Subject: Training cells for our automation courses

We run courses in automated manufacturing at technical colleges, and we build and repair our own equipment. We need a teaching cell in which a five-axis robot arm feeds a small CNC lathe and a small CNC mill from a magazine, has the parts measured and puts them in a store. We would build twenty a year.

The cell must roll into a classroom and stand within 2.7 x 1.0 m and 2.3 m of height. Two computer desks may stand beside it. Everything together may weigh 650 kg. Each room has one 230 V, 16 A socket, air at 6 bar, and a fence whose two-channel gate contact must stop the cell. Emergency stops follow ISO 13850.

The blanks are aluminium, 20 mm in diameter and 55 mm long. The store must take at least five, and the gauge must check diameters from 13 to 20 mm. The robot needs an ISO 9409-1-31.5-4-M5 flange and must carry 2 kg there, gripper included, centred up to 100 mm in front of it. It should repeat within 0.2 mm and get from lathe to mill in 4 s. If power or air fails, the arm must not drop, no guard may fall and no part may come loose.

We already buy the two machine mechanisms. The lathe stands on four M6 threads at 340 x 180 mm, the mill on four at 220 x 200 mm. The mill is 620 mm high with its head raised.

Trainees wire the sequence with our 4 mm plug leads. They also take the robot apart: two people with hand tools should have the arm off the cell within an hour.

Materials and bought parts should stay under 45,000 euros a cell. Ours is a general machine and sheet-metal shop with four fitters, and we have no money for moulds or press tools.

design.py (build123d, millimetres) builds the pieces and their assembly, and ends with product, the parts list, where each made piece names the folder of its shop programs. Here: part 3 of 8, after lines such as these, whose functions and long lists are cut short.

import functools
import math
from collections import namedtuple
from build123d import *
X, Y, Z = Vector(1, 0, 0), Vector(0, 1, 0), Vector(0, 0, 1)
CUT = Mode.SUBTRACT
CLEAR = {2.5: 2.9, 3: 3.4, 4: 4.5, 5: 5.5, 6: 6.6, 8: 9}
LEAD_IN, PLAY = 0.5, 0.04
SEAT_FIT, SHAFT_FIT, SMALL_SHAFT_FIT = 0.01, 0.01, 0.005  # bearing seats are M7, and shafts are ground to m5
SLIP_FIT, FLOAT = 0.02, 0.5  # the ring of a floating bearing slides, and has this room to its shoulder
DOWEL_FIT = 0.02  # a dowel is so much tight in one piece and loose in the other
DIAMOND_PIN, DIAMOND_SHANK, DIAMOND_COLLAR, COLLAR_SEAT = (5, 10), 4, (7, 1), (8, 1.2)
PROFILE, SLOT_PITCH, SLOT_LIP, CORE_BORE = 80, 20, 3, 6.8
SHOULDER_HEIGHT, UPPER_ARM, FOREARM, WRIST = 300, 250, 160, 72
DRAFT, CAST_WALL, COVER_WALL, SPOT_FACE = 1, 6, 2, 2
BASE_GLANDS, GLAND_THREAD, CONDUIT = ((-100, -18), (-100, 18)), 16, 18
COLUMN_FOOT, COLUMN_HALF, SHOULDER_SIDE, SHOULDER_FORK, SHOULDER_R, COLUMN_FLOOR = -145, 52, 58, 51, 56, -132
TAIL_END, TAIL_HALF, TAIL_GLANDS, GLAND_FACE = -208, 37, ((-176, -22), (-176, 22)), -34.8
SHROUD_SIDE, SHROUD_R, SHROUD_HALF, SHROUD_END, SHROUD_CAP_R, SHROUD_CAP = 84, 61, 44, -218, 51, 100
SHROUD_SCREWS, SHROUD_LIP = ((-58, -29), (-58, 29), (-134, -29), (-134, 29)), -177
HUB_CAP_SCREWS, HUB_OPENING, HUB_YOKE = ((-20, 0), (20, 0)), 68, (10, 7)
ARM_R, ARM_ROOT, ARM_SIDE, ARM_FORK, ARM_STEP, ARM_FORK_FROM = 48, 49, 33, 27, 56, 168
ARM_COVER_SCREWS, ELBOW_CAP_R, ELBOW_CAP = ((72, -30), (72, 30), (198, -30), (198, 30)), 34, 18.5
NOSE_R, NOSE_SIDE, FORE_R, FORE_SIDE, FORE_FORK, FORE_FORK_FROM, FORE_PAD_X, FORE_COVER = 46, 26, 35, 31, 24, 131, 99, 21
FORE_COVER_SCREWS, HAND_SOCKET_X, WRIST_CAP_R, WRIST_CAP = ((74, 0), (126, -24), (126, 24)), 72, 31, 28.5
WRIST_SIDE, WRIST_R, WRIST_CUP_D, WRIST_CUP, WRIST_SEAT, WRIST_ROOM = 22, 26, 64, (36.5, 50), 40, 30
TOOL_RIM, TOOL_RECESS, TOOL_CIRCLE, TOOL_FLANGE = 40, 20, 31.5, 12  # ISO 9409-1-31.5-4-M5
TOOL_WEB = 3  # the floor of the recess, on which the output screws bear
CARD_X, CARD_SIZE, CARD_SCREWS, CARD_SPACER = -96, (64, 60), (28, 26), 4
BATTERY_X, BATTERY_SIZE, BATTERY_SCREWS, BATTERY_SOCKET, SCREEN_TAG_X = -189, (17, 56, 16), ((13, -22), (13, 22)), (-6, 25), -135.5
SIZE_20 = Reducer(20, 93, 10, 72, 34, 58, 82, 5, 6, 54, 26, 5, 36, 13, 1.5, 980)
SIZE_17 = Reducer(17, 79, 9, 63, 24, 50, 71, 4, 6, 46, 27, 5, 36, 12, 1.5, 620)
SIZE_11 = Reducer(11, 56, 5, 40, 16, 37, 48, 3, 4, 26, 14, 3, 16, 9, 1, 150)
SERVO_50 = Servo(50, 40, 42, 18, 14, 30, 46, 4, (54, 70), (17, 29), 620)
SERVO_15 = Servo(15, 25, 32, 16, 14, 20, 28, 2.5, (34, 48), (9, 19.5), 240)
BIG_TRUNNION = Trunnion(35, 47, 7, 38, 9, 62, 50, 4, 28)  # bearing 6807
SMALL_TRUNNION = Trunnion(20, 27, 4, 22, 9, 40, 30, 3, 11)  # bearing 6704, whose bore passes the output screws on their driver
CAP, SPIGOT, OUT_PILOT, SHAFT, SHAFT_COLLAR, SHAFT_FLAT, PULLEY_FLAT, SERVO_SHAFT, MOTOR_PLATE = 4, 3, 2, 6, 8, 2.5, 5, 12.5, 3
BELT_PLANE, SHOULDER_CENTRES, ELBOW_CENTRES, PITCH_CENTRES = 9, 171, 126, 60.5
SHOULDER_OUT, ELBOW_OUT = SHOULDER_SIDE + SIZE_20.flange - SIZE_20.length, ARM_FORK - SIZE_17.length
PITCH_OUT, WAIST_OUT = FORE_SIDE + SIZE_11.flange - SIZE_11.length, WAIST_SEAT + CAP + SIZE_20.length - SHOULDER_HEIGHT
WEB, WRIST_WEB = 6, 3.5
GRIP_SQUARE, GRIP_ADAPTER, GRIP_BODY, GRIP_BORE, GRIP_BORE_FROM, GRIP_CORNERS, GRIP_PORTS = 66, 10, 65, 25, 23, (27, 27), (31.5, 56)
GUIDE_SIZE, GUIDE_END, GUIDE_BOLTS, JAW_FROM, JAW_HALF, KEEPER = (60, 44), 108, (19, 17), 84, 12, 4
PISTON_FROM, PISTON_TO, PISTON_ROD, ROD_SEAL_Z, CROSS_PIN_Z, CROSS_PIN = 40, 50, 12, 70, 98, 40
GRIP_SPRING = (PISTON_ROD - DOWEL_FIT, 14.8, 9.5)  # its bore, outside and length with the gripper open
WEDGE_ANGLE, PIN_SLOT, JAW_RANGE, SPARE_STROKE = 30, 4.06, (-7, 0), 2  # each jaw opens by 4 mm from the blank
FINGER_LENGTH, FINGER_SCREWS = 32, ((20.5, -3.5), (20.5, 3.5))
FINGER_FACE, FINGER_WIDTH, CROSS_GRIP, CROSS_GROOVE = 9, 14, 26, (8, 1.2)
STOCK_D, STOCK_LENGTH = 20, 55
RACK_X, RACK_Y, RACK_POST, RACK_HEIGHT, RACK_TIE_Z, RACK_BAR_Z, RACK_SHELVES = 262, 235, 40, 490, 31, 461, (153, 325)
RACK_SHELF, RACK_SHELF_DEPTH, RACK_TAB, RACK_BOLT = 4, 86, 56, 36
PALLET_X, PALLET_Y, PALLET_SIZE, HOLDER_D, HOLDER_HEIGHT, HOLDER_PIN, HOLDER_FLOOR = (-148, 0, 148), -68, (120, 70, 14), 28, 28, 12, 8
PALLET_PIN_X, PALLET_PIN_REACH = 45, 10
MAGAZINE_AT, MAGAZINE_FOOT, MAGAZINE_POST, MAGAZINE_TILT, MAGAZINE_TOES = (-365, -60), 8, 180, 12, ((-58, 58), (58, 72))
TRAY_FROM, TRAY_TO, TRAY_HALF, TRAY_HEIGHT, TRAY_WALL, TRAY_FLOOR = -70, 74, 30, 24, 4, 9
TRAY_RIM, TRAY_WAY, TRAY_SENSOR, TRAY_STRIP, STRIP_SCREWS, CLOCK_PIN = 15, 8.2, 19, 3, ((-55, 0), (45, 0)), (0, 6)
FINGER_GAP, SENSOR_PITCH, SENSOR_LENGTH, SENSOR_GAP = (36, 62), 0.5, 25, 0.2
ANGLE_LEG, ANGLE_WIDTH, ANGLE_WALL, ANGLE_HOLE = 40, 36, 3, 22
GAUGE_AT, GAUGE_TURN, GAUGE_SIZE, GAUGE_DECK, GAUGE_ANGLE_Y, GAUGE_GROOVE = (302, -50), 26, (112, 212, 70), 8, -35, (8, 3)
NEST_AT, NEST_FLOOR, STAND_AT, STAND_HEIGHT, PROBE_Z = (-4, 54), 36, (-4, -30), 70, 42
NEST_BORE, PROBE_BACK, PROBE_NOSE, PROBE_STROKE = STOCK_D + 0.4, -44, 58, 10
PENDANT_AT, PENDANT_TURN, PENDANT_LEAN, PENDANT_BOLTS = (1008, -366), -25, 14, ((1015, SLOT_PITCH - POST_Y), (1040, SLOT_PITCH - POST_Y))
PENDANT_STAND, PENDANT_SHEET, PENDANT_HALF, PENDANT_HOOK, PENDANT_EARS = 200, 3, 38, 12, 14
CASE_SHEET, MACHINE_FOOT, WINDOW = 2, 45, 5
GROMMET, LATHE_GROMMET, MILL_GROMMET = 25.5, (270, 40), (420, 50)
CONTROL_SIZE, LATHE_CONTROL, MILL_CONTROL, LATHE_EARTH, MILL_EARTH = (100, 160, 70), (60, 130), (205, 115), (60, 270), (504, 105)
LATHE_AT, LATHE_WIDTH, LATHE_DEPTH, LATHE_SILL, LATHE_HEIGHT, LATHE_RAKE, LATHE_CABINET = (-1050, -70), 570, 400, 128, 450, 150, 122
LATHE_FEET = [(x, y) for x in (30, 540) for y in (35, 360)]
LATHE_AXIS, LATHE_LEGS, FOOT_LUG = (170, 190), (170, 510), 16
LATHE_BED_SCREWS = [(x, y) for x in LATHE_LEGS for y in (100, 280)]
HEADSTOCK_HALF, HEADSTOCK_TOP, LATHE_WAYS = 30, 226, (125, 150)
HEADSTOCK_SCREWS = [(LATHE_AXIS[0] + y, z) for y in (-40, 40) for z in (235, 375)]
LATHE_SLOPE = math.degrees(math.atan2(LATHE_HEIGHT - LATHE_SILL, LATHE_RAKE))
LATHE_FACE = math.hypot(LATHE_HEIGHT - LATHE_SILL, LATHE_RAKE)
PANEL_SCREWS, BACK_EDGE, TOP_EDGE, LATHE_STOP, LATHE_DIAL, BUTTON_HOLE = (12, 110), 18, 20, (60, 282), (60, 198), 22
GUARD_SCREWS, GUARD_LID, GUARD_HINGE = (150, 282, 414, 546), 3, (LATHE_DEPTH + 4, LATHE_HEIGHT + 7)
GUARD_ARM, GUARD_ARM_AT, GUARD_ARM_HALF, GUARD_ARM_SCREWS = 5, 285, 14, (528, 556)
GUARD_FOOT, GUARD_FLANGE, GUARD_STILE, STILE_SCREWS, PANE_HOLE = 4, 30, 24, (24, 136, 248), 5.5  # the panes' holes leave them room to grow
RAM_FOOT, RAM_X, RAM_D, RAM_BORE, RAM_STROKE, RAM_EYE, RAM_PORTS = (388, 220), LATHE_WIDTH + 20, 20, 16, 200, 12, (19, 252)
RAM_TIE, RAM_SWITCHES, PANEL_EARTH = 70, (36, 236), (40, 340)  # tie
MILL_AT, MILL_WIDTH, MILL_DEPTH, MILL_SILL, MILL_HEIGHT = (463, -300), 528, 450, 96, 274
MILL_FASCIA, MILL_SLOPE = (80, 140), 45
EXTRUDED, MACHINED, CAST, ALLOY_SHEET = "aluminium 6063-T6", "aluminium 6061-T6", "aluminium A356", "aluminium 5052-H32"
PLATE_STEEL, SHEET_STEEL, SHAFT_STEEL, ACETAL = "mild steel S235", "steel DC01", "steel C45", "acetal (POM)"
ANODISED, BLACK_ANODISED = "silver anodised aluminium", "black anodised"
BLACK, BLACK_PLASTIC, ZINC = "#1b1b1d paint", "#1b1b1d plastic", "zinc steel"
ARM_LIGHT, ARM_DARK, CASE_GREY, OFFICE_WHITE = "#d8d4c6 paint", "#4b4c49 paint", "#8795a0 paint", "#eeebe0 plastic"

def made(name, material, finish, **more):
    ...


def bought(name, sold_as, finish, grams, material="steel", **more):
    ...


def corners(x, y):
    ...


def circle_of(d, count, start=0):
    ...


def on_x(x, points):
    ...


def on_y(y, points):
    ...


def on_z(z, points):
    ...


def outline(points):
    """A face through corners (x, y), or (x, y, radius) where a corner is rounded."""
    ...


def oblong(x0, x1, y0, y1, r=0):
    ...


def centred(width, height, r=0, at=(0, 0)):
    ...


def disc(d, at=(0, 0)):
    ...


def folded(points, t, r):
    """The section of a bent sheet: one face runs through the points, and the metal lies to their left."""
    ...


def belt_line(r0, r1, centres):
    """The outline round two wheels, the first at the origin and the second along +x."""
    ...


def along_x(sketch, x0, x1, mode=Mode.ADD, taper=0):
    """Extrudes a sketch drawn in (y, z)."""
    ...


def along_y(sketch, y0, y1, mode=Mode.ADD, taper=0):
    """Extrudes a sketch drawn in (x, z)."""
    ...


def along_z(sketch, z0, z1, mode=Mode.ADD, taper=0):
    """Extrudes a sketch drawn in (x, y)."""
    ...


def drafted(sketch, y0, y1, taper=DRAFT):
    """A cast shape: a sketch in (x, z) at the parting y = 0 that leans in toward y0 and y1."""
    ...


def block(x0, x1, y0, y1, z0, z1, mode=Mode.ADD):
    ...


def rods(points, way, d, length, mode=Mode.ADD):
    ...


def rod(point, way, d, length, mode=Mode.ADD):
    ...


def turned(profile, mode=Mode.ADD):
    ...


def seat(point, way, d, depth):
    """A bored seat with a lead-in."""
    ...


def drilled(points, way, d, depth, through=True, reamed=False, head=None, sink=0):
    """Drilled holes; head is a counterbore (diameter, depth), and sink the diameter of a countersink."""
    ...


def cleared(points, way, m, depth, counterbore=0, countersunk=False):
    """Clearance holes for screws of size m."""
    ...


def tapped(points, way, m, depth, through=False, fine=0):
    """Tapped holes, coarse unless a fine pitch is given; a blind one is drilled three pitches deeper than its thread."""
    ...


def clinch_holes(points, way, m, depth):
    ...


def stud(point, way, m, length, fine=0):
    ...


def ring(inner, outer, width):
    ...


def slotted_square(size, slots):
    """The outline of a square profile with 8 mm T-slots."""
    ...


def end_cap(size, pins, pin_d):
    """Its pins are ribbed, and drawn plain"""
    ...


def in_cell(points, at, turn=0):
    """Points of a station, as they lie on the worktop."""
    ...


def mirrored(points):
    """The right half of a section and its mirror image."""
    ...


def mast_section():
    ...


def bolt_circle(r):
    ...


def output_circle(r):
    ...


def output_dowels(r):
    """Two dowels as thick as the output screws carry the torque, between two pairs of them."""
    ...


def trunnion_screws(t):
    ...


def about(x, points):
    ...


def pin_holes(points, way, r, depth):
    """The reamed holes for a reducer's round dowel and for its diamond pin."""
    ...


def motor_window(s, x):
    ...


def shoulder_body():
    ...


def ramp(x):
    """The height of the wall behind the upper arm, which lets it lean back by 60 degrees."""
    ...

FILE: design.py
def shoulder_gap():
    """What lies between the cheeks round the upper arm, as seen from the side."""
    return outline([(-44, COLUMN_FLOOR + 2, 4), (44, COLUMN_FLOOR + 2, 4), (48, -93), (85, -93), (85, 85), (-170, 85), (-170, ramp(-170)), (-49, ramp(-49))])


def tail_room():
    """The shoulder motor's room behind the ramp; it opens toward the base."""
    inner = TAIL_HALF - 7
    return outline([(TAIL_END + 7, inner, 4), (TAIL_END + 7, -inner, 4), (-150, -inner), (-150, -62), (-70, -62), (-70, ramp(-70) - 5, 3), (-163, inner, 4)])


@functools.cache
def between_cheeks(side):
    with BuildPart() as p:
        along_y(side(), -SHOULDER_FORK, SHOULDER_FORK)
        fillet([e for e in p.edges() if abs(e.center().Y) > 1], 2.5)
    return p.part


def card_screws():
    return about(CARD_X, corners(*CARD_SCREWS))


@made("Shoulder body", CAST, ARM_DARK)
def make_shoulder_body():
    cheek = SHOULDER_SIDE - SHOULDER_FORK
    with BuildPart() as p:
        add(shoulder_body())
        add([between_cheeks(shoulder_gap), between_cheeks(tail_room)], mode=CUT)
        along_y(motor_window(SERVO_50, -SHOULDER_CENTRES), SHOULDER_FORK, SHOULDER_SIDE, CUT)
        along_y(centred(26, 40, 8.5, (-156, 0)), -SHOULDER_FORK, -SHOULDER_SIDE, CUT)  # cable way
        seat((0, SHOULDER_SIDE, 0), -Y, SIZE_20.pilot, cheek)
        seat((0, -SHOULDER_SIDE, 0), Y, BIG_TRUNNION.pilot, cheek)
        rod((0, 0, COLUMN_FOOT), Z, SIZE_20.pilot + 3, WAIST_OUT - OUT_PILOT - COLUMN_FOOT, CUT)
        seat((0, 0, WAIST_OUT - OUT_PILOT), Z, SIZE_20.out, OUT_PILOT)
        rods(on_z(-TAIL_HALF, TAIL_GLANDS), Z, 24, GLAND_FACE + TAIL_HALF, CUT)
        cleared(on_z(WAIST_OUT, output_circle(SIZE_20)), Z, SIZE_20.out_screw, WEB + 2)
        pin_holes(on_z(WAIST_OUT, output_dowels(SIZE_20)), Z, SIZE_20, WEB + 2)
        tapped(on_z(GLAND_FACE, TAIL_GLANDS), Z, GLAND_THREAD, CAST_WALL, through=True)
        tapped(on_y(SHOULDER_SIDE, bolt_circle(SIZE_20)), -Y, SIZE_20.screw, cheek, through=True)
        tapped(on_y(SHOULDER_SIDE, about(-SHOULDER_CENTRES, corners(*SERVO_50.slots))), -Y, 4, cheek + 4)
        tapped(on_y(-SHOULDER_SIDE, trunnion_screws(BIG_TRUNNION)), Y, BIG_TRUNNION.screw, cheek, through=True)
        tapped(on_y(-SHOULDER_SIDE, card_screws()), Y, 3, cheek + 1.5)
        tapped(on_y(-SHOULDER_SIDE, [*about(BATTERY_X, BATTERY_SCREWS), (SCREEN_TAG_X, 0)]), Y, 3, cheek, through=True)
        for s in (-1, 1):
            tapped(on_y(s * SHOULDER_SIDE, SHROUD_SCREWS), Y * -s, 3, cheek + 1.5)
    return p.part


def shroud_skin(inset):
    """The shoulder cover's outside, or with an inset its inside, drawn with the joint's axis along z."""
    side, end = SHROUD_SIDE - inset, SHROUD_END + inset
    with BuildPart() as p:
        along_y(outline([(0, -10), (0, side), (end + 20 - 0.6 * inset, side, 14 - inset), (end, side - 24 + 0.6 * inset, 14 - inset), (end, -10)]), inset - SHROUD_HALF, SHROUD_HALF - inset)
        fillet([e for e in p.edges() if abs(e.center().Y) > 1 and e.center().Z > -9 and e.center().X < -1], 7 - inset)
        round_end = outline([(0, -10), (SHROUD_R - inset, -10), (SHROUD_R - inset, side + 1, 7 - inset), (0, side + 1)])
        revolve(Plane.XZ * round_end, Axis.Z)
    return p.part


def cover_bosses(points, z0, z1, counterbore):
    rods(on_z(z0, points), Z, 9, z1 - z0 - 1)
    cleared(on_z(z1, points), -Z, 3, z1 - z0, counterbore=counterbore)


@functools.cache
def shoulder_cover():
    """Half of the shell round the tail; its y points to the base, and the yoke over its opening carries the hub cap."""
    (width, depth), r, deck, top = HUB_YOKE, HUB_OPENING / 2, SHROUD_SIDE + 1, SHROUD_CAP - COVER_WALL
    with BuildPart() as p:
        add(shroud_skin(0))
        add(shroud_skin(COVER_WALL), mode=CUT)
        along_z(outline([(-60, 100), (-60, -ramp(-60)), (-240, -ramp(-240)), (100, -100), (100, 100)]), -20, SHOULDER_FORK, CUT)
        block(SHROUD_LIP, 0, -100, 0, -20, SHOULDER_FORK, CUT)  # the wall ends in a blunt lip behind the upper arm
        block(-60, 70, 0, 100, -20, SHOULDER_SIDE + 0.5, CUT)  # the column passes here
        block(-300, 100, -100, 100, -20, 0.2, CUT)
        along_z(oblong(TAIL_GLANDS[1][0] - 14, TAIL_GLANDS[1][0] + 14, TAIL_HALF, 100), 0, TAIL_GLANDS[1][1] + 14, CUT)
        cover_bosses(SHROUD_SCREWS, SHOULDER_SIDE, SHROUD_SIDE, 7)
        rod((0, 0, deck), -Z, HUB_OPENING, COVER_WALL, CUT)
        along_y(folded([(r + depth, deck), (r + depth, top), (-r - depth, top), (-r - depth, deck)], depth - 1, 2), -width / 2, width / 2)
        drilled(on_z(top, HUB_CAP_SCREWS), -Z, 4, depth)
    return p.part


@made("Shoulder belt cover", "PA12", ARM_LIGHT)
def make_shoulder_belt_cover():
    with BuildPart() as p:
        add(shoulder_cover())
    return p.part


@made("Shoulder card cover", "PA12", ARM_LIGHT)
def make_shoulder_card_cover():
    with BuildPart() as p:
        add(shoulder_cover())
        mirror(about=Plane.XZ, mode=Mode.REPLACE)
    return p.part


@made("Hub cap", "PA12", ARM_LIGHT)
def make_hub_cap():
    r, rim, t = SHROUD_CAP_R, SHROUD_SIDE + 1.4, COVER_WALL
    with BuildPart() as p:
        revolve(Plane.XZ * outline([(r - t, rim), (r, rim), (r - 1, SHROUD_CAP, 7), (0, SHROUD_CAP), (0, SHROUD_CAP - t), (r - 1 - t, SHROUD_CAP - t, 7 - t)]), Axis.Z)
        cleared(on_z(SHROUD_CAP, HUB_CAP_SCREWS), -Z, 3, t)
    return p.part


ELBOW_MOTOR_X, PITCH_MOTOR_X = UPPER_ARM - ELBOW_CENTRES, FOREARM - PITCH_CENTRES


def upper_arm_side():
    return oblong(-ARM_R, UPPER_ARM + ARM_R, -ARM_R, ARM_R, ARM_R)


def upper_arm_fork():
    return oblong(ARM_FORK_FROM, UPPER_ARM + 80, -ARM_FORK, ARM_FORK, 10.5)


def upper_arm_hatch():
    return oblong(82, 156, -28, 28, 10)


@functools.cache
def upper_arm_room():
    inner = ARM_R - CAST_WALL
    with BuildPart() as p:
        add(drafted(outline([(-inner, -inner, inner), (ARM_FORK_FROM - CAST_WALL, -inner, 6), (ARM_FORK_FROM - CAST_WALL, inner, 6), (-inner, inner, inner)]), 9 - ARM_ROOT, ARM_FORK - 1))
        fillet(p.edges().group_by(Axis.Y)[0] + p.edges().group_by(Axis.Y)[-1], 2.5)
        along_z(outline([(ARM_STEP - 10, -ARM_ROOT), (ARM_STEP - 7, 1 - ARM_FORK, 4), (UPPER_ARM, 1 - ARM_FORK), (UPPER_ARM, -ARM_ROOT)]), -ARM_R, ARM_R, CUT)
    return p.part


def far_bearing_seat(y, t, sunk_by, web_y):
    """The seat of the cable side's bearing, and behind it the way to the output screws with their spot face."""
    seat((0, y, 0), Y, t.outer - SEAT_FIT, t.width + sunk_by)
    rod((0, y, 0), Y, t.outer - 2.5, web_y - y, CUT)


@made("Upper arm", CAST, ARM_LIGHT)
def make_upper_arm():
    cheek = ARM_SIDE - ARM_FORK
    with BuildPart() as p:
        add(drafted(upper_arm_side(), -ARM_ROOT, ARM_ROOT))
        for s in (-1, 1):
            along_y(oblong(ARM_STEP, UPPER_ARM + 60, -60, 60), s * ARM_SIDE, s * ARM_ROOT, CUT)
        add(upper_arm_room(), mode=CUT)
        along_z(upper_arm_fork(), -60, 60, CUT)
        along_y(motor_window(SERVO_50, ELBOW_MOTOR_X), 0, ARM_SIDE, CUT)
        along_y(upper_arm_hatch(), 0, -ARM_SIDE, CUT)
        rod((0, ARM_ROOT, 0), -Y, SIZE_20.pilot + 3, ARM_ROOT - SHOULDER_OUT - OUT_PILOT, CUT)
        seat((0, SHOULDER_OUT + OUT_PILOT, 0), -Y, SIZE_20.out, OUT_PILOT)
        far_bearing_seat(-ARM_ROOT, BIG_TRUNNION, 0, SHOULDER_OUT - WEB)
        seat((UPPER_ARM, ARM_SIDE, 0), -Y, SIZE_17.recess, cheek)
        seat((UPPER_ARM, -ARM_SIDE, 0), Y, BIG_TRUNNION.pilot, cheek)
        cleared(on_y(SHOULDER_OUT, output_circle(SIZE_20)), -Y, SIZE_20.out_screw, WEB)
        pin_holes(on_y(SHOULDER_OUT, output_dowels(SIZE_20)), -Y, SIZE_20, WEB)
        cleared(on_y(ARM_SIDE, about(UPPER_ARM, bolt_circle(SIZE_17))), -Y, SIZE_17.screw, cheek)
        tapped(on_y(ARM_SIDE, about(ELBOW_MOTOR_X, corners(*SERVO_50.slots))), -Y, 4, cheek + 1, through=True)
        tapped(on_y(-ARM_SIDE, about(UPPER_ARM, trunnion_screws(BIG_TRUNNION))), Y, BIG_TRUNNION.screw, cheek, through=True)
        for s in (-1, 1):
            tapped(on_y(s * ARM_SIDE, ARM_COVER_SCREWS), Y * -s, 3, cheek + 1, through=True)
    return p.part


def side_cover(plan, depth, crown, screws, cap):
    """A shell with rounded edges over one side of a link; plan gives its outline for an inset, and cap the place, radius and height of the round cap over the joint."""
    skins, (x, r, height) = [], cap
    for inset in (0, COVER_WALL):
        with BuildPart(mode=Mode.PRIVATE) as skin:
            along_z(plan(inset), 0, depth - inset)
            fillet(skin.edges().group_by(Axis.Z)[-1], crown - inset)
            revolve(Plane.XZ * outline([(x, 0), (x + r - inset, 0), (x + r - inset, height - inset, 4 - inset), (x, height - inset)]), Axis((x, 0, 0), Z))
        skins.append(skin.part)
    with BuildPart() as p:
        add(skins[0])
        add(skins[1], mode=CUT)
        cover_bosses(screws, 0, depth, 5)
    return p.part


@made("Upper arm cover", "PA12", ARM_LIGHT)
def make_upper_arm_cover():
    def plan(inset):
        r, start = ARM_R - 0.6 - inset, ARM_STEP + 0.5 + inset
        return outline([(start, -r, 10 - inset), (UPPER_ARM + r, -r, r), (UPPER_ARM + r, r, r), (start, r, 10 - inset)])
    return side_cover(plan, ARM_ROOT - ARM_SIDE, 9, ARM_COVER_SCREWS, (UPPER_ARM, ELBOW_CAP_R, ELBOW_CAP))


def forearm_pad(inset=0):
    r = FORE_R - 0.6 - inset
    return oblong(FORE_PAD_X - r, FOREARM + r, -r, r, r)


@functools.cache
def forearm_side():
    lean = math.asin((NOSE_R - FORE_R) / FORE_PAD_X)
    rear, knee = NOSE_R / math.cos(lean) + NOSE_R * math.tan(lean), FORE_PAD_X + FORE_R * math.tan(lean / 2)
    return outline([(-NOSE_R, -rear, NOSE_R), (knee, -FORE_R, 100), (FOREARM + FORE_R, -FORE_R, FORE_R), (FOREARM + FORE_R, FORE_R, FORE_R), (knee, FORE_R, 100), (-NOSE_R, rear, NOSE_R)])


def forearm_fork():
    return oblong(FORE_FORK_FROM, FOREARM + 60, -FORE_FORK, FORE_FORK, 5.2)


def forearm_hatch():
    return oblong(81, 118, -23, 23, 8)


@functools.cache
def forearm_room():
    """The motor's room, and a flat way for the cables behind the elbow's web."""
    end = FORE_FORK_FROM - CAST_WALL
    with BuildPart() as p:
        add(drafted(outline([(NOSE_R + 1, -32, 5), (end, -28, 5), (end, 28, 5), (NOSE_R + 1, 32, 5)]), 5 - NOSE_SIDE, NOSE_SIDE - 5))
        fillet(p.edges().group_by(Axis.Y)[0] + p.edges().group_by(Axis.Y)[-1], 2.5)
        add(drafted(belt_line(NOSE_R - 7, 26, 60), -15, ELBOW_OUT - WEB - 2))
    return p.part


@made("Forearm", CAST, ARM_LIGHT)
def make_forearm():
    cheek = FORE_SIDE - FORE_FORK
    with BuildPart() as p:
        add(drafted(forearm_side(), -NOSE_SIDE, NOSE_SIDE))
        along_y(forearm_pad(), -FORE_SIDE, FORE_SIDE)
        add(forearm_room(), mode=CUT)
        along_z(forearm_fork(), -60, 60, CUT)
        along_y(motor_window(SERVO_15, PITCH_MOTOR_X), 0, FORE_SIDE, CUT)
        along_y(forearm_hatch(), 0, -FORE_SIDE, CUT)
        rod((0, NOSE_SIDE, 0), -Y, SIZE_17.d + 2, NOSE_SIDE - ELBOW_OUT - OUT_PILOT, CUT)
        seat((0, ELBOW_OUT + OUT_PILOT, 0), -Y, SIZE_17.out, OUT_PILOT)
        far_bearing_seat(-NOSE_SIDE, BIG_TRUNNION, 2, ELBOW_OUT - WEB)
        seat((FOREARM, FORE_SIDE, 0), -Y, SIZE_11.pilot, cheek)
        seat((FOREARM, -FORE_SIDE, 0), Y, SMALL_TRUNNION.pilot, cheek)
        cleared(on_y(ELBOW_OUT, output_circle(SIZE_17)), -Y, SIZE_17.out_screw, WEB)
        pin_holes(on_y(ELBOW_OUT, output_dowels(SIZE_17)), -Y, SIZE_17, WEB)
        tapped(on_y(FORE_SIDE, about(FOREARM, bolt_circle(SIZE_11))), -Y, SIZE_11.screw, cheek, through=True)
        tapped(on_y(FORE_SIDE, about(PITCH_MOTOR_X, corners(*SERVO_15.slots))), -Y, 3, 10, through=True)
        tapped(on_y(-FORE_SIDE, about(FOREARM, trunnion_screws(SMALL_TRUNNION))), Y, SMALL_TRUNNION.screw, cheek, through=True)
        for s in (-1, 1):
            tapped(on_y(s * FORE_SIDE, FORE_COVER_SCREWS), Y * -s, 3, 6)
            rod((HAND_SOCKET_X, 0, s * (FORE_R + 1)), Z * s, 19, 10, CUT)
            tapped([(HAND_SOCKET_X, 0, s * (FORE_R + 1))], Z * -s, 12, 6, through=True)
    return p.part


@made("Forearm cover", "PA12", ARM_LIGHT)
def make_forearm_cover():
    return side_cover(forearm_pad, FORE_COVER, 5.5, FORE_COVER_SCREWS, (FOREARM, WRIST_CAP_R, WRIST_CAP))


def outlet_body():
    turned([(0, 0), (18, 0), (18, 5, 1), (15, 5), (14, 9), (0, 9)])
    stud((0, 0, 0), -Z, 12, 6)


@bought("Hand outlet", "lead-through bush M12 for hand lines", "#77746c plastic", 4, "PA6")
def make_hand_outlet():
    """Both of the gripper's hoses pass it side by side."""
    with BuildPart() as p:
        outlet_body()
        rod((0, 0, -6), Z, 8.5, 15, CUT)
    return p.part


@bought("Outlet plug", "blanking plug M12", "#77746c plastic", 4, "PA6")
def make_outlet_plug():
    """Shuts the forearm's port on the inside of the elbow, which folds up to the upper arm."""
    with BuildPart() as p:
        outlet_body()
    return p.part

@made("Wrist housing", MACHINED, ARM_DARK)
def make_wrist_housing():
    with BuildPart() as p:
        along_y(outline([(-WRIST_R, -WRIST_R, WRIST_R), (WRIST_CUP[0], -WRIST_R), (WRIST_CUP[0], WRIST_R), (-WRIST_R, WRIST_R, WRIST_R)]), -WRIST_SIDE, WRIST_SIDE)
        rod((WRIST_CUP[0], 0, 0), X, WRIST_CUP_D, WRIST_CUP[1] - WRIST_CUP[0])
        seat((WRIST_CUP[1], 0, 0), -X, SIZE_11.d, WRIST_CUP[1] - WRIST_SEAT)
        along_x(centred(WRIST_ROOM, WRIST_ROOM, 8.5), WRIST_SEAT, -12, CUT)
        seat((0, WRIST_SIDE, 0), -Y, SIZE_11.out, OUT_PILOT)
        far_bearing_seat(-WRIST_SIDE, SMALL_TRUNNION, 0, PITCH_OUT - WRIST_WEB)
        cleared(on_y(PITCH_OUT, output_circle(SIZE_11)), -Y, SIZE_11.out_screw, PITCH_OUT - WRIST_ROOM / 2)
        drilled(on_y(PITCH_OUT, output_dowels(SIZE_11)), -Y, SIZE_11.out_screw - DOWEL_FIT, PITCH_OUT - WRIST_ROOM / 2, reamed=True)
        tapped(on_x(WRIST_SEAT, circle_of(SIZE_11.circle, SIZE_11.count, 45)), -X, SIZE_11.screw, 8)
    return p.part


def tool_screws():
    return circle_of(TOOL_CIRCLE, 4, 45)


@made("Tool flange", "stainless steel 303", "stainless steel")
def make_tool_flange():
    """ISO 9409-1-31.5-4-M5; its face lies at z = 0."""
    back, floor = -TOOL_FLANGE - OUT_PILOT, TOOL_WEB - TOOL_FLANGE
    with BuildPart() as p:
        turned([(0, -TOOL_FLANGE), (SIZE_11.out, -TOOL_FLANGE), (SIZE_11.out, back, 0.3), (TOOL_RIM, back, LEAD_IN), (TOOL_RIM, 0, LEAD_IN), (TOOL_RECESS, 0, LEAD_IN), (TOOL_RECESS, floor), (0, floor)])
        cleared(on_z(floor, output_circle(SIZE_11)), -Z, SIZE_11.out_screw, TOOL_WEB)
        drilled(on_z(floor, output_dowels(SIZE_11)), -Z, SIZE_11.out_screw - DOWEL_FIT, TOOL_WEB, reamed=True)
        tapped(on_z(0, tool_screws()), -Z, 5, 8)
        drilled([(TOOL_CIRCLE / 2, 0, 0)], -Z, 5, 7, through=False, reamed=True)
    return p.part


@made("Relay card", "FR4", "green plastic")
def make_relay_card():
    """Shares out the harness, switches the brakes and keeps the encoders alive"""
    with BuildPart() as p:
        along_z(centred(*CARD_SIZE), 0, 1.6)
        drilled(on_z(0, corners(*CARD_SCREWS)), Z, 3.2, 1.6)
    return p.part


@bought("Backup battery", "encoder battery ER6 3.6 V 2.6 Ah, not rechargeable, with lead and keyed plug, in a screw-on case", BLACK_PLASTIC, 26, "ABS")
def make_backup_battery():
    """It keeps four encoders at 3.3 V for 18 months without power"""
    width, length, height = BATTERY_SIZE
    with BuildPart() as p:
        along_y(outline([(-width / 2, 0), (width / 2, 0), (width / 2, height, 7), (-width / 2, height, 7)]), -length / 2, length / 2)
        for x, y in BATTERY_SCREWS:
            along_z(oblong(0, x + 4, y - 4, y + 4, 2), 0, 2)
        cleared(on_z(2, BATTERY_SCREWS), -Z, 3, 2)
    return p.part


@bought("Screen tag", "earth tag M3 with two arms and a toothed eye", "brass", 1, "brass")
def make_screen_tag():
    """It bonds the shoulder body, and the screens and earth cores of the arm's leads"""
    with BuildPart() as p:
        along_z(disc(8) + centred(5, 26, 1) - disc(CLEAR[3]), 0, 1)
    return p.part


# ---------------------------------------------------------------- Gripper

@made("Gripper adapter", MACHINED, BLACK_ANODISED)
def make_gripper_adapter():
    with BuildPart() as p:
        along_z(centred(GRIP_SQUARE, GRIP_SQUARE, 5), 0, GRIP_ADAPTER)
        turned([(0, -5), (TOOL_RECESS - PLAY, -5, LEAD_IN), (TOOL_RECESS - PLAY, 0), (0, 0)])
        cleared(on_z(GRIP_ADAPTER, tool_screws()), -Z, 5, GRIP_ADAPTER, counterbore=6)
        drilled([(TOOL_CIRCLE / 2, 0, 0)], Z, DIAMOND_PIN[0] - DOWEL_FIT, GRIP_ADAPTER, reamed=True, head=COLLAR_SEAT)
        tapped(on_z(GRIP_ADAPTER, corners(*GRIP_CORNERS)), -Z, 4, GRIP_ADAPTER, through=True)
    return p.part


@made("Gripper body", MACHINED, BLACK_ANODISED)
def make_gripper_body():
    with BuildPart() as p:
        along_z(centred(GRIP_SQUARE, GRIP_SQUARE, 5), GRIP_ADAPTER, GRIP_BODY)
        along_z(centred(46, 46, 12), GRIP_ADAPTER, GRIP_BORE_FROM - 5, CUT)
        seat((0, 0, GRIP_BODY), -Z, GRIP_BORE, GRIP_BODY - GRIP_BORE_FROM)
        along_z(disc(34.5) - disc(28.5), GRIP_BODY, GRIP_BODY - 1.5, CUT)  # O-ring 29 x 2
        cleared(on_z(GRIP_BODY, corners(*GRIP_CORNERS)), -Z, 4, GRIP_BODY - GRIP_ADAPTER, counterbore=23)
        tapped(on_z(GRIP_BODY, corners(*GUIDE_BOLTS)), -Z, 4, 10)
        tapped([(-GRIP_SQUARE / 2, 0, z) for z in GRIP_PORTS], X, 5, 7)
        drilled([(-GRIP_SQUARE / 2, 0, z) for z in GRIP_PORTS], X, 2.2, (GRIP_SQUARE - GRIP_BORE) / 2 + 1)  # small, so that the piston's seal passes unhurt
    return p.part


@made("Piston", "stainless steel 303", "stainless steel")
def make_piston():
    """Its boss meets the bore's floor and its collar the lid before the cross pin reaches the end of a slot."""
    d, rod_d, middle, tip = GRIP_BORE - 0.1, PISTON_ROD - 0.05, (PISTON_FROM + PISTON_TO) / 2, CROSS_PIN_Z + 6
    boss, collar = GRIP_BORE_FROM - JAW_RANGE[0], GRIP_BODY - 5 - SPARE_STROKE
    with BuildPart() as p:
        turned([(0, boss), (PISTON_ROD, boss, LEAD_IN), (PISTON_ROD, PISTON_FROM), (d, PISTON_FROM, LEAD_IN), (d, PISTON_TO, LEAD_IN), (18, PISTON_TO), (18, collar, LEAD_IN), (rod_d, collar),
                (rod_d, JAW_FROM - 4, LEAD_IN), (8, JAW_FROM - 4), (8, tip, LEAD_IN), (0, tip)])
        along_z(disc(GRIP_BORE) - disc(GRIP_BORE - 3.3), middle - 1.4, middle + 1.4, CUT)  # O-ring 21 x 2
        along_z(disc(PISTON_ROD) - disc(9.5), ROD_SEAL_Z - 1.1, ROD_SEAL_Z + 1.1, CUT)  # O-ring 9 x 1.5
        drilled([(0, 4, CROSS_PIN_Z)], -Y, 4 - DOWEL_FIT, 8, reamed=True)
    return p.part


@bought("Gripper spring", "compression spring, wire 1.4, bore 12, 27 long, 3.6 N/mm", "steel", 3.3, "spring steel")
def make_gripper_spring():
    """Its end coil grips the piston's boss; it is drawn as a sleeve, as short as the open gripper makes it"""
    return ring(*GRIP_SPRING)


def pin_slot(angle):
    """The cross pin's way at an angle to the piston, with 1 mm to spare at each end."""
    r, slant = PIN_SLOT / 2, math.cos(math.radians(angle))
    return Pos(0, CROSS_PIN_Z) * Rot(0, 0, -angle) * oblong(-r, r, JAW_RANGE[0] / slant - r - 1, SPARE_STROKE / slant + r + 1, r)


@made("Jaw guide", MACHINED, BLACK_ANODISED)
def make_jaw_guide():
    with BuildPart() as p:
        along_z(centred(*GUIDE_SIZE, 5), GRIP_BODY, GUIDE_END)
        turned([(0, GRIP_BODY - 5), (GRIP_BORE - PLAY, GRIP_BODY - 5, LEAD_IN), (GRIP_BORE - PLAY, GRIP_BODY), (0, GRIP_BODY)])
        block(-GRIP_SQUARE, GRIP_SQUARE, -JAW_HALF, JAW_HALF, JAW_FROM, GUIDE_END, CUT)
        drilled([(0, 0, GRIP_BODY - 5)], Z, PISTON_ROD, JAW_FROM - GRIP_BODY + 5, reamed=True, sink=PISTON_ROD + 2)
        along_y(pin_slot(0), -GUIDE_SIZE[1], GUIDE_SIZE[1], CUT)  # it keeps the cross pin from turning, and lets lithium grease in to slots and jaws
        cleared(on_z(GUIDE_END, corners(*GUIDE_BOLTS)), -Z, 4, GUIDE_END - GRIP_BODY)
    return p.part


@made("Jaw", SHAFT_STEEL, "blackened steel")
def make_jaw():
    """The cross pin runs in its hardened, greased slot: the jaw closes as the piston comes out."""
    h = JAW_HALF - PLAY
    with BuildPart() as p:
        along_z(outline([(-11, 4.1), (15.5, 4.1, 3.2), (15.5, -h), (26, -h), (26, h), (-11, h)]), JAW_FROM + PLAY, GUIDE_END - PLAY)
        along_y(pin_slot(WEDGE_ANGLE), 4, JAW_HALF, CUT)
        tapped(on_z(GUIDE_END - PLAY, FINGER_SCREWS), -Z, 3, 7)
    return p.part


@made("Jaw keeper", PLATE_STEEL, "blackened steel")
def make_jaw_keeper():
    with BuildPart() as p:
        along_z(centred(GUIDE_SIZE[0] + 4, GUIDE_SIZE[1], 5) - centred(56, 16, 1), GUIDE_END, GUIDE_END + KEEPER)
        cleared(on_z(GUIDE_END + KEEPER, corners(*GUIDE_BOLTS)), -Z, 4, KEEPER)
    return p.part


@made("Finger", MACHINED, BLACK_ANODISED)
def make_finger():
    """One groove holds a blank along the hand, for vice and gauge; the other holds it across, for magazine, chuck and store."""
    h = FINGER_WIDTH / 2
    with BuildPart() as p:
        along_z(oblong(FINGER_FACE, 23.5, -h, h, 1), 0, 11)
        along_z(oblong(FINGER_FACE, 16, -h, h, 1), 11, FINGER_LENGTH)
        along_x(centred(FINGER_WIDTH, CROSS_GROOVE[0], 0, (0, CROSS_GRIP)), FINGER_FACE, FINGER_FACE + CROSS_GROOVE[1], CUT)
        rod((0, 0, 0), Z, STOCK_D, FINGER_LENGTH, CUT)
        cleared(on_z(11, FINGER_SCREWS), -Z, 3, 11)
    return p.part


@bought("Air fitting", "push-in elbow M5 for 4 mm tube", BLACK_PLASTIC, 5, "brass")
def make_air_fitting():
    with BuildPart() as p:
        turned([(0, 0), (10, 0), (10, 15, 1.5), (0, 15)])
        rod((0, 0, 9), X, 9, 13)
        stud((0, 0, 0), -Z, 5, 5)
        rod((0, 0, -5), Z, 2.5, 14, CUT)
        rod((-2, 0, 9), X, 4.1, 15, CUT)
    return p.part


# ---------------------------------------------------------------- Store, magazine, gauge and pendant

@functools.cache
def rack_section():
    return slotted_square(RACK_POST, (0,)) - disc(CORE_BORE)


RACK_SPAN = 2 * RACK_X - RACK_POST


@made("Store post", EXTRUDED, ANODISED)
def make_store_post():
    with BuildPart() as p:
        along_z(rack_section(), 0, RACK_HEIGHT)
        tapped([(0, 0, 0)], Z, 8, 20, through=True)
        drilled([(-RACK_POST / 2, 0, z) for z in (RACK_TIE_Z, RACK_BAR_Z)], X, 7.5, RACK_POST)  # key holes
    return p.part


@bought("Store cap", "profile end cap 40 x 40", "#3c3c3c plastic", 6, "PA6")
def make_store_cap():
    return end_cap(RACK_POST, [(0, 0)], CORE_BORE)


@bought("Angle bracket", "die-cast angle bracket 40 x 40 for 8 mm slots", "aluminium", 30, "aluminium")
def make_angle_bracket():
    leg, t, half = ANGLE_LEG, ANGLE_WALL, ANGLE_WIDTH / 2
    with BuildPart() as p:
        along_y(outline([(0, 0), (leg, 0), (leg, t + 2), (t + 2, leg), (0, leg)]), -half, half)
        block(t, leg, t - half, half - t, t, leg, CUT)
        cleared([(0, 0, ANGLE_HOLE)], X, 6, t)
        cleared([(ANGLE_HOLE, 0, 0)], Z, 6, t)
    return p.part


def store_rail(section, m):
    with BuildPart() as p:
        along_x(section, -RACK_SPAN / 2, RACK_SPAN / 2)
        for s in (-1, 1):
            tapped([(s * RACK_SPAN / 2, 0, 0)], X * -s, m, 20, through=True)
    return p.part


@made("Store tie", EXTRUDED, ANODISED)
def make_store_tie():
    return store_rail(rack_section(), 8)


@made("Store bar", EXTRUDED, ANODISED)
def make_store_bar():
    return store_rail(mast_section(), 6)


@made("Store shelf", ALLOY_SHEET, BLACK_ANODISED)
def make_store_shelf():
    face, half = -RACK_POST / 2, RACK_X + RACK_POST / 2
    with BuildPart() as p:
        along_x(folded([(face, -RACK_TAB), (face, 0), (face - RACK_SHELF_DEPTH, 0)], RACK_SHELF, 1.5 * RACK_SHELF), -half, half)
        block(-RACK_SPAN / 2, RACK_SPAN / 2, face - 13, 0, -RACK_TAB, 0, CUT)
        cleared([(s * RACK_X, face, -RACK_BOLT) for s in (-1, 1)], -Y, 6, RACK_SHELF)
        drilled([(x, PALLET_Y, 0) for x in PALLET_X], -Z, HOLDER_PIN + 0.3, RACK_SHELF)
        drilled([(x + PALLET_PIN_X, PALLET_Y, 0) for x in PALLET_X], -Z, 5.5, RACK_SHELF)
    return p.part


@made("Pallet", MACHINED, BLACK_ANODISED)
def make_pallet():
    with BuildPart() as p:
        along_z(centred(*PALLET_SIZE[:2], 4), 0, PALLET_SIZE[2])
        drilled([(0, 0, PALLET_SIZE[2])], -Z, HOLDER_PIN, PALLET_SIZE[2], reamed=True, sink=HOLDER_PIN + 1)
        drilled([(PALLET_PIN_X, 0, PALLET_SIZE[2])], -Z, 5 - DOWEL_FIT, PALLET_SIZE[2], reamed=True)  # a second pin keeps it from turning
    return p.part


@made("Part holder", MACHINED, BLACK_ANODISED)
def make_part_holder():
    """Its pin passes through the pallet and ends in the cone that centres it on the shelf"""
    tip, pin = -PALLET_SIZE[2] - PALLET_PIN_REACH - 3, HOLDER_PIN + 0.03
    with BuildPart() as p:
        turned([(0, tip), (pin, tip, 2.5), (pin, 0), (HOLDER_D, 0), (HOLDER_D, HOLDER_HEIGHT, LEAD_IN), (STOCK_D + 0.3, HOLDER_HEIGHT, 1.5), (STOCK_D + 0.3, HOLDER_FLOOR), (0, HOLDER_FLOOR)])
    return p.part


@bought("Blank", "aluminium blank 20 x 55, chamfered", "aluminium", 46, "aluminium", prop=True)
def make_blank():
    with BuildPart() as p:
        turned([(0, 0), (STOCK_D, 0, 1), (STOCK_D, STOCK_LENGTH, 3), (0, STOCK_LENGTH)])
    return p.part


def clocking_hole(at=(*CLOCK_PIN, 0), way=Z):
    """For the pin that keeps a piece from turning on its one screw."""
    drilled([at], way, 3, 5.5, through=False)


@made("Magazine foot", PLATE_STEEL, BLACK)
def make_magazine_foot():
    with BuildPart() as p:
        with BuildSketch():
            for x, y in MAGAZINE_TOES:
                SlotCenterPoint((x / 2, y / 2), (x, y), 22)
            Circle(15)
        extrude(amount=MAGAZINE_FOOT)
        cleared([(0, 0, 0)], Z, 6, MAGAZINE_FOOT, countersunk=True)
        clocking_hole((*CLOCK_PIN, MAGAZINE_FOOT), -Z)
        tapped(on_z(0, MAGAZINE_TOES), Z, 6, MAGAZINE_FOOT, through=True)
    return p.part


TRAY_SEAT = Plane(Pos(0, 0, MAGAZINE_POST) * Rot(0, MAGAZINE_TILT, 0))


@made("Magazine post", PLATE_STEEL, BLACK)
def make_magazine_post():
    with BuildPart() as p:
        rod((0, 0, 0), Z, 18, MAGAZINE_POST + 10)
        split(bisect_by=TRAY_SEAT, keep=Keep.BOTTOM)
        tapped([(0, 0, 0)], Z, 6, 14)
        tapped([TRAY_SEAT.origin], -TRAY_SEAT.z_dir, 6, 10)
        clocking_hole()
        clocking_hole(TRAY_SEAT.from_local_coords(CLOCK_PIN), -TRAY_SEAT.z_dir)
    return p.part


def tray_way(half):
    return oblong(TRAY_FROM - 30, TRAY_TO - TRAY_WALL, -half, half, 2.7)


@made("Magazine tray", MACHINED, BLACK_ANODISED)
def make_magazine_tray():
    """The blanks slide end to end against the stop; the rims are cut away where the fingers take the first."""
    with BuildPart() as p:
        along_z(oblong(TRAY_FROM, TRAY_TO, -TRAY_HALF, TRAY_HALF, 3), 0, TRAY_HEIGHT)
        along_z(tray_way(2 * TRAY_HALF), TRAY_RIM, TRAY_HEIGHT, CUT)
        along_z(tray_way(TRAY_WAY), TRAY_FLOOR, TRAY_RIM, CUT)
        block(*FINGER_GAP, -TRAY_HALF, TRAY_HALF, TRAY_FLOOR + TRAY_STRIP - 1, TRAY_RIM, CUT)
        cleared([(0, 0, TRAY_FLOOR)], -Z, 6, TRAY_FLOOR, countersunk=True)
        clocking_hole()
        tapped(on_z(TRAY_FLOOR, STRIP_SCREWS), -Z, 3, TRAY_FLOOR, through=True)
        tapped([(TRAY_TO, 0, TRAY_SENSOR)], -X, 5, TRAY_WALL, through=True, fine=SENSOR_PITCH)  # IEC 60947-5-2
    return p.part


@made("Slide strip", "PTFE", BLACK_PLASTIC)
def make_slide_strip():
    """Blanks slide on it from 6 degrees of slope"""
    with BuildPart() as p:
        along_z(oblong(TRAY_FROM, TRAY_TO - TRAY_WALL - 1, -8, 8, 3), 0, TRAY_STRIP)
        drilled(on_z(TRAY_STRIP, STRIP_SCREWS), -Z, CLEAR[3], TRAY_STRIP, sink=2.24 * 3 + 1)  # the heads lie 0.5 below the blanks
    return p.part


@bought("Part sensor", "inductive proximity switch M5 x 0.5, 24 V, 1 mm range on all metals", "stainless steel", 4)
def make_part_sensor():
    """Its face lies at z = 0."""
    with BuildPart() as p:
        stud((0, 0, SENSOR_LENGTH - 5), -Z, 5, SENSOR_LENGTH - 5, fine=SENSOR_PITCH)
        rod((0, 0, 0), Z, 4.2, SENSOR_LENGTH)
    return p.part


@made("Gauge base", MACHINED, BLACK_ANODISED)
def make_gauge_base():
    width, length, height = GAUGE_SIZE
    with BuildPart() as p:
        along_z(centred(width, length, 3), 0, height)
        along_z(centred(width - 16, length - 40, 12), 0, height - GAUGE_DECK, CUT)
        for s in (-1, 1):
            along_y(centred(2 * GAUGE_GROOVE[1], GAUGE_GROOVE[0], 0, (s * width / 2, height / 2)), -length, length, CUT)
            tapped([(s * width / 2, GAUGE_ANGLE_Y, ANGLE_HOLE)], X * -s, 6, 8, through=True)
        cleared(on_z(height, (NEST_AT, STAND_AT)), -Z, 6, GAUGE_DECK)
        drilled(on_z(height, in_cell((NEST_AT, STAND_AT), CLOCK_PIN)), -Z, 3, GAUGE_DECK)
    return p.part


@made("Gauge nest", MACHINED, BLACK_ANODISED)
def make_gauge_nest():
    """The probe reaches through its wall and presses the part against the far side."""
    with BuildPart() as p:
        turned([(0, 0), (48, 0, LEAD_IN), (48, 34, 4), (34, 34), (34, 48, 1), (NEST_BORE, 48, 1.5), (NEST_BORE, NEST_FLOOR), (0, NEST_FLOOR)])
        drilled([(0, -17, PROBE_Z)], Y, 5, 8)
        clocking_hole()
        tapped([(0, 0, 0)], Z, 6, 14)
    return p.part


@made("Probe stand", MACHINED, BLACK_ANODISED)
def make_probe_stand():
    with BuildPart() as p:
        along_y(oblong(-10, 10, 0, STAND_HEIGHT, 2), -10, 10)
        drilled([(0, 10, PROBE_Z)], -Y, 8, 20, reamed=True)
        tapped([(0, 0, 0)], Z, 6, 14)
        tapped([(-10, 0, PROBE_Z)], X, 4, 7, through=True)
        clocking_hole()
    return p.part


PROBE = "inductive length probe 8 mm, 10 mm stroke, 0 to 10 V, pneumatic actuator with spring return"
PROBE_REST = NEST_AT[1] - STAND_AT[1] - NEST_BORE / 2 - 1  # drawn back, its tip lies 1 mm inside the nest's wall


@bought("Gauge probe", PROBE, "stainless steel", 30)
def make_gauge_probe():
    with BuildPart() as p:
        turned([(0, PROBE_BACK), (8 - SLIP_FIT, PROBE_BACK, 1), (8 - SLIP_FIT, PROBE_NOSE), (4 + SLIP_FIT, PROBE_NOSE), (4 + SLIP_FIT, 24 + PROBE_STROKE), (6, 24 + PROBE_STROKE), (6, 20), (0, 20)])
        rod((0, 0, PROBE_BACK + 6), X, 3, 10)  # hose nipple
    return p.part


@bought("Probe plunger", PROBE, "stainless steel", 5)
def make_probe_plunger():
    """It reads diameters from 11.4 to 20.4."""
    with BuildPart() as p:
        turned([(0, 20), (6 - PLAY, 20), (6 - PLAY, 24), (4, 24), (4, PROBE_REST, LEAD_IN), (0, PROBE_REST)])
    return p.part


def pendant_bolts():
    return in_cell([(x - PENDANT_AT[0], y - PENDANT_AT[1]) for x, y in PENDANT_BOLTS], (0, 0), -PENDANT_TURN)


@made("Pendant stand", PLATE_STEEL, BLACK)
def make_pendant_stand():
    """The pendant's hook lies in a notch between two ears"""
    lean, height = math.radians(PENDANT_LEAN), PENDANT_STAND + PENDANT_EARS
    with BuildPart() as p:
        along_x(folded([(height * math.sin(lean), height * math.cos(lean)), (0, 0), (60, 0)], PENDANT_SHEET, PENDANT_SHEET), -PENDANT_HALF, PENDANT_HALF)
        extrude(Rot(90 - PENDANT_LEAN, 0, 0) * oblong(-PENDANT_HOOK - 0.5, PENDANT_HOOK + 0.5, PENDANT_STAND, height + 1), 2 * PENDANT_SHEET, both=True, mode=CUT)
        cleared(on_z(0, pendant_bolts()), Z, 6, PENDANT_SHEET)
    return p.part


PENDANT = "teach pendant with stop button and hook"


@bought("Pendant", PENDANT, "#2b2a28 plastic", 600, "ABS")
def make_pendant():
    with BuildPart() as p:
        along_z(outline([(-38, 12, 8), (38, 12, 8), (38, 185, 20), (33, 256, 8), (-33, 256, 8), (-38, 185, 20)]), 0, 26)
        fillet(p.edges().group_by(Axis.Z)[-1], 4)
        block(-PENDANT_HOOK, PENDANT_HOOK, PENDANT_STAND - 16, PENDANT_STAND + 4, -PENDANT_SHEET - 3.5, 0)
        block(-PENDANT_HOOK, PENDANT_HOOK, PENDANT_STAND - 16, PENDANT_STAND, -PENDANT_SHEET - 0.5, 0, CUT)
        block(-24, 24, 205, 240, 25, 26, CUT)
    return p.part


@bought("Pendant keys", PENDANT, "#e0c79a plastic", 30, "ABS")
def make_pendant_keys():
    with BuildPart() as p:
        block(-28, 28, 28, 128, 26, 26.5)
        with Locations((0, 78, 27)), GridLocations(14, 14, 4, 7):
            Box(11, 11, 1)
    return p.part


@bought("Pendant stop", PENDANT, "#e04a28 plastic", 10, "ABS")
def make_pendant_stop():
    with BuildPart() as p:
        rod((20, 150, 26), Z, 18, 9)
    return p.part


# ---------------------------------------------------------------- Lathe and mill

@bought("Machine foot", "rubber-metal mount 30 x 45, M6 at both ends", "black rubber", 70, "steel")
def make_machine_foot():
    with BuildPart() as p:
        rod((0, 0, 0), -Z, 30, MACHINE_FOOT)
        tapped([(0, 0, 0)], -Z, 6, 12)
        tapped([(0, 0, -MACHINE_FOOT)], Z, 6, 12)
    return p.part


@bought("Support foot", "levelling foot 30 x 45 with M6 stud", "black rubber", 70, "steel")
def make_support_foot():
    """It holds the mechanism to the tray and takes its weight down to the worktop"""
    with BuildPart() as p:
        rod((0, 0, 0), -Z, 30, MACHINE_FOOT)
        stud((0, 0, 0), Z, 6, 12)
    return p.part


@bought("Machine control", "CNC control 230 V 700 W with 4 A fuse, stepper drivers and spindle drive, in a closed IP54 case with cable glands, cooled through its back", BLACK, 1600, "aluminium")
def make_machine_control():
    return control_unit(*CONTROL_SIZE, 1)


@bought("Cable gland", "cable gland M25 with multi-hole insert and cord grip", BLACK_PLASTIC, 18, "PA6")
def make_cable_gland():
    with BuildPart() as p:
        turned([(0, 0), (32, 0), (32, 5), (27, 5), (27, 9), (31, 9), (31, 24, 3), (0, 24)])
        stud((0, 0, 0), -Z, 25, 9)
        rod((0, 0, -9), Z, 20, 33, CUT)  # one bore for the insert's holes
    return p.part


@bought("Gland nut", "lock nut M25 x 1.5", BLACK_PLASTIC, 3, "PA6")
def make_gland_nut():
    with BuildPart() as p:
        rod((0, 0, 0), -Z, 33, 6)
        tapped([(0, 0, 0)], -Z, 25, 6, through=True)
    return p.part


def panel_device(profile):
    with BuildPart() as p:
        turned(profile)
        stud((0, 0, 0), -Z, BUTTON_HOLE, 14)
        block(-7, 7, -7, 7, -34, -14)
    return p.part


@bought("Stop button", "emergency stop button 22 mm, two break contacts", "#e0281e plastic", 45, "PA6")
def make_stop_button():
    return panel_device([(0, 0), (29, 0), (29, 8), (20, 8), (20, 15), (36, 15), (36, 28, 5), (0, 28)])


@bought("Speed dial", "potentiometer 10k with knob, 22 mm mount", BLACK_PLASTIC, 35, "PA6")
def make_speed_dial():
    return panel_device([(0, 0), (30, 0), (30, 4), (22, 5), (20, 20, 1.5), (0, 20)])


@bought("Ring nut", "ring nut M22 x 1.5", BLACK_PLASTIC, 3, "PA6")
def make_ring_nut():
    with BuildPart() as p:
        rod((0, 0, 0), -Z, 29, 6)
        tapped([(0, 0, 0)], -Z, BUTTON_HOLE, 6, through=True)
    return p.part


def legend_plate(x0, x1, height):
    with BuildPart() as p:
        along_z(oblong(x0, x1, -height / 2, height / 2, 2) - disc(BUTTON_HOLE + 0.5), 0, 1)
    return p.part


@made("Stop plate", ALLOY_SHEET, "#9fb0cc paint")
def make_stop_plate():
    return legend_plate(-35, 35, 32)


@made("Lathe dial plate", ALLOY_SHEET, "#9fb0cc paint")
def make_lathe_dial_plate():
    return legend_plate(-35, 35, 70)


@made("Mill dial plate", ALLOY_SHEET, "#9fb0cc paint")
def make_mill_dial_plate():
    return legend_plate(-116, 42, 42)


def machine_tray(width, depth, sill, height, holes, front, earth, back=(), back_holes=()):
    with BuildPart() as p:
        along_x(folded([(0, sill), (0, 0), (depth, 0), (depth, height)], CASE_SHEET, CASE_SHEET), 0, width)
        cleared(on_z(0, holes), Z, 6, CASE_SHEET)
        cleared(on_y(depth, [earth]), -Y, 6, CASE_SHEET)
        clinch_holes(on_y(0, front), Y, 4, CASE_SHEET)
        if back:
            clinch_holes(on_y(depth, back), -Y, 4, CASE_SHEET)
            cleared(on_y(depth, back_holes), -Y, 4, CASE_SHEET)
    return p.part


LATHE_FRONT = Pos(0, 0, LATHE_SILL) * Rot(LATHE_SLOPE, 0, 0)
MILL_FRONT = Pos(0, 0, MILL_FASCIA[1]) * Rot(MILL_SLOPE, 0, 0)
LATHE_CONTROL_AT = Pos(LATHE_CONTROL[0], LATHE_DEPTH - CASE_SHEET, LATHE_CONTROL[1])
MILL_CONTROL_AT = Pos(MILL_WIDTH, *MILL_CONTROL) * Rot(0, 0, 90) * Rot(0, 90, 0)
PANEL_FRONT = [(x, LATHE_SILL - 10) for x in PANEL_SCREWS]
PANEL_BACK, HINGE_BACK = ([(x, LATHE_HEIGHT - BACK_EDGE) for x in xs] for xs in (PANEL_SCREWS, GUARD_SCREWS))
PANEL_TOP_SCREWS, HINGE_TOP = ([(x, LATHE_DEPTH - TOP_EDGE) for x in xs] for xs in (PANEL_SCREWS, GUARD_SCREWS))
WINDOW_SCREWS = [*((x, LATHE_FACE - 18) for x in GUARD_SCREWS), *((LATHE_WIDTH - GUARD_STILE / 2, up) for up in STILE_SCREWS)]


def spot(place, point):
    """Where a point of a placed piece lies."""
    return (place * Pos(*point)).position


def heading(place, way):
    return spot(place, way) - place.position


@made("Lathe tray", SHEET_STEEL, CASE_GREY)
def make_lathe_tray():
    return machine_tray(LATHE_WIDTH, LATHE_DEPTH, LATHE_SILL - 1, LATHE_HEIGHT - CASE_SHEET, [*LATHE_FEET, *LATHE_BED_SCREWS], PANEL_FRONT, LATHE_EARTH,
                        HINGE_BACK, PANEL_BACK + back_screws(LATHE_CONTROL))


def case_side(depth, height, sill, slope):
    t, rise = CASE_SHEET, math.tan(math.radians(slope))
    return outline([(t, t, t), (depth - t, t, t), (depth - t, height), ((height - sill) / rise, height, 8), (t, sill + t * rise)])


@made("Lathe side", SHEET_STEEL, CASE_GREY)
def make_lathe_side():
    with BuildPart() as p:
        along_x(case_side(LATHE_DEPTH, LATHE_HEIGHT, LATHE_SILL, LATHE_SLOPE) - disc(GROMMET, LATHE_GROMMET), 0, CASE_SHEET)
        drilled([(CASE_SHEET, *RAM_FOOT)], -X, 5.1, CASE_SHEET)
    return p.part


@made("Lathe partition", SHEET_STEEL, CASE_GREY)
def make_lathe_partition():
    """The mechanism is lowered into its slot, which follows the bed within 1 mm."""
    half, (foot, ways) = HEADSTOCK_HALF + 1, LATHE_WAYS
    slot = Pos(LATHE_AXIS[0], 0) * outline(mirrored([(half - 6, foot - 1), (half, ways - 11), (half, LATHE_HEIGHT + 10)]))
    with BuildPart() as p:
        along_x(case_side(LATHE_DEPTH, LATHE_HEIGHT, LATHE_SILL, LATHE_SLOPE) - [slot, disc(GROMMET, LATHE_GROMMET)], 0, CASE_SHEET)
        clinch_holes(on_x(0, HEADSTOCK_SCREWS), X, 4, CASE_SHEET)
    return p.part


def headstock_section(gap=0):
    return oblong(LATHE_AXIS[0] - HEADSTOCK_HALF - gap, LATHE_AXIS[0] + HEADSTOCK_HALF + gap, LATHE_WAYS[1] - 10, HEADSTOCK_TOP + gap, 8 + gap)


@made("Headstock cover", SHEET_STEEL, CASE_GREY)
def make_headstock_cover():
    """It shuts the partition's slot above the headstock against swarf and fingers."""
    plate = oblong(LATHE_AXIS[0] - 48, LATHE_AXIS[0] + 48, HEADSTOCK_TOP - 14, LATHE_HEIGHT, 3) - headstock_section(0.5)
    with BuildPart() as p:
        along_x(plate & case_side(LATHE_DEPTH, LATHE_HEIGHT - 1, LATHE_SILL - 2, LATHE_SLOPE), 0, CASE_SHEET)
        cleared(on_x(0, HEADSTOCK_SCREWS), X, 4, CASE_SHEET)
    return p.part


@made("Lathe panel", SHEET_STEEL, "#262628 paint")
def make_lathe_panel():
    path = [(0, LATHE_SILL - 18), (0, LATHE_SILL), (LATHE_RAKE, LATHE_HEIGHT), (LATHE_DEPTH, LATHE_HEIGHT)]
    with BuildPart() as p:
        along_x(folded(path, CASE_SHEET, CASE_SHEET), 0, LATHE_CABINET)
        drilled([spot(LATHE_FRONT, at) for at in (LATHE_STOP, LATHE_DIAL)], heading(LATHE_FRONT, Z), BUTTON_HOLE + 0.5, CASE_SHEET)
        cleared(on_z(LATHE_HEIGHT, [PANEL_EARTH]), Z, 6, CASE_SHEET)
        cleared(on_y(0, PANEL_FRONT), -Y, 4, CASE_SHEET)
        cleared(on_z(LATHE_HEIGHT, PANEL_TOP_SCREWS), Z, 4, CASE_SHEET)
    return p.part


@bought("Corner block", "corner block 12 x 24 x 24, M4 in two faces", ZINC, 28, "zinc")
def make_corner_block():
    with BuildPart() as p:
        along_x(outline([(0, 0), (-24, 0), (-24, -8), (-8, -8, 2), (-8, -24), (0, -24)]), -6, 6)
        tapped([(0, CASE_SHEET - TOP_EDGE, 0)], -Z, 4, 8, through=True)
        tapped([(0, 0, -BACK_EDGE)], -Y, 4, 8, through=True)
    return p.part


@made("Guard lid", ALLOY_SHEET, ANODISED)
def make_guard_lid():
    """A stile runs down the pane's right edge; the gusset at its root takes the ram's arm."""
    edge, flange, stile, gusset = spot(LATHE_FRONT, (0, GUARD_FOOT)), LATHE_FACE - GUARD_FLANGE, LATHE_WIDTH - GUARD_STILE, GUARD_ARM_AT - GUARD_ARM_HALF - 4
    opening = outline([(0, 0), (stile, 0), (stile, gusset - 24, 20), (GUARD_ARM_SCREWS[0] - 12, gusset, 20), (GUARD_ARM_SCREWS[0] - 50, flange, 20), (0, flange)])
    with BuildPart() as p:
        along_x(folded([(edge.Y, edge.Z), (LATHE_RAKE, LATHE_HEIGHT), (LATHE_DEPTH - CASE_SHEET, LATHE_HEIGHT)], GUARD_LID, 4), LATHE_CABINET + 1, LATHE_WIDTH)
        extrude(LATHE_FRONT * opening, 2 * GUARD_LID, both=True, mode=CUT)
        clinch_holes([spot(LATHE_FRONT, at) for at in on_z(GUARD_LID, WINDOW_SCREWS)], heading(LATHE_FRONT, -Z), 4, GUARD_LID)
        cleared([spot(LATHE_FRONT, (x, GUARD_ARM_AT)) for x in GUARD_ARM_SCREWS], heading(LATHE_FRONT, Z), 5, GUARD_LID)
        clinch_holes(on_z(LATHE_HEIGHT + GUARD_LID, HINGE_TOP), -Z, 4, GUARD_LID)
    return p.part
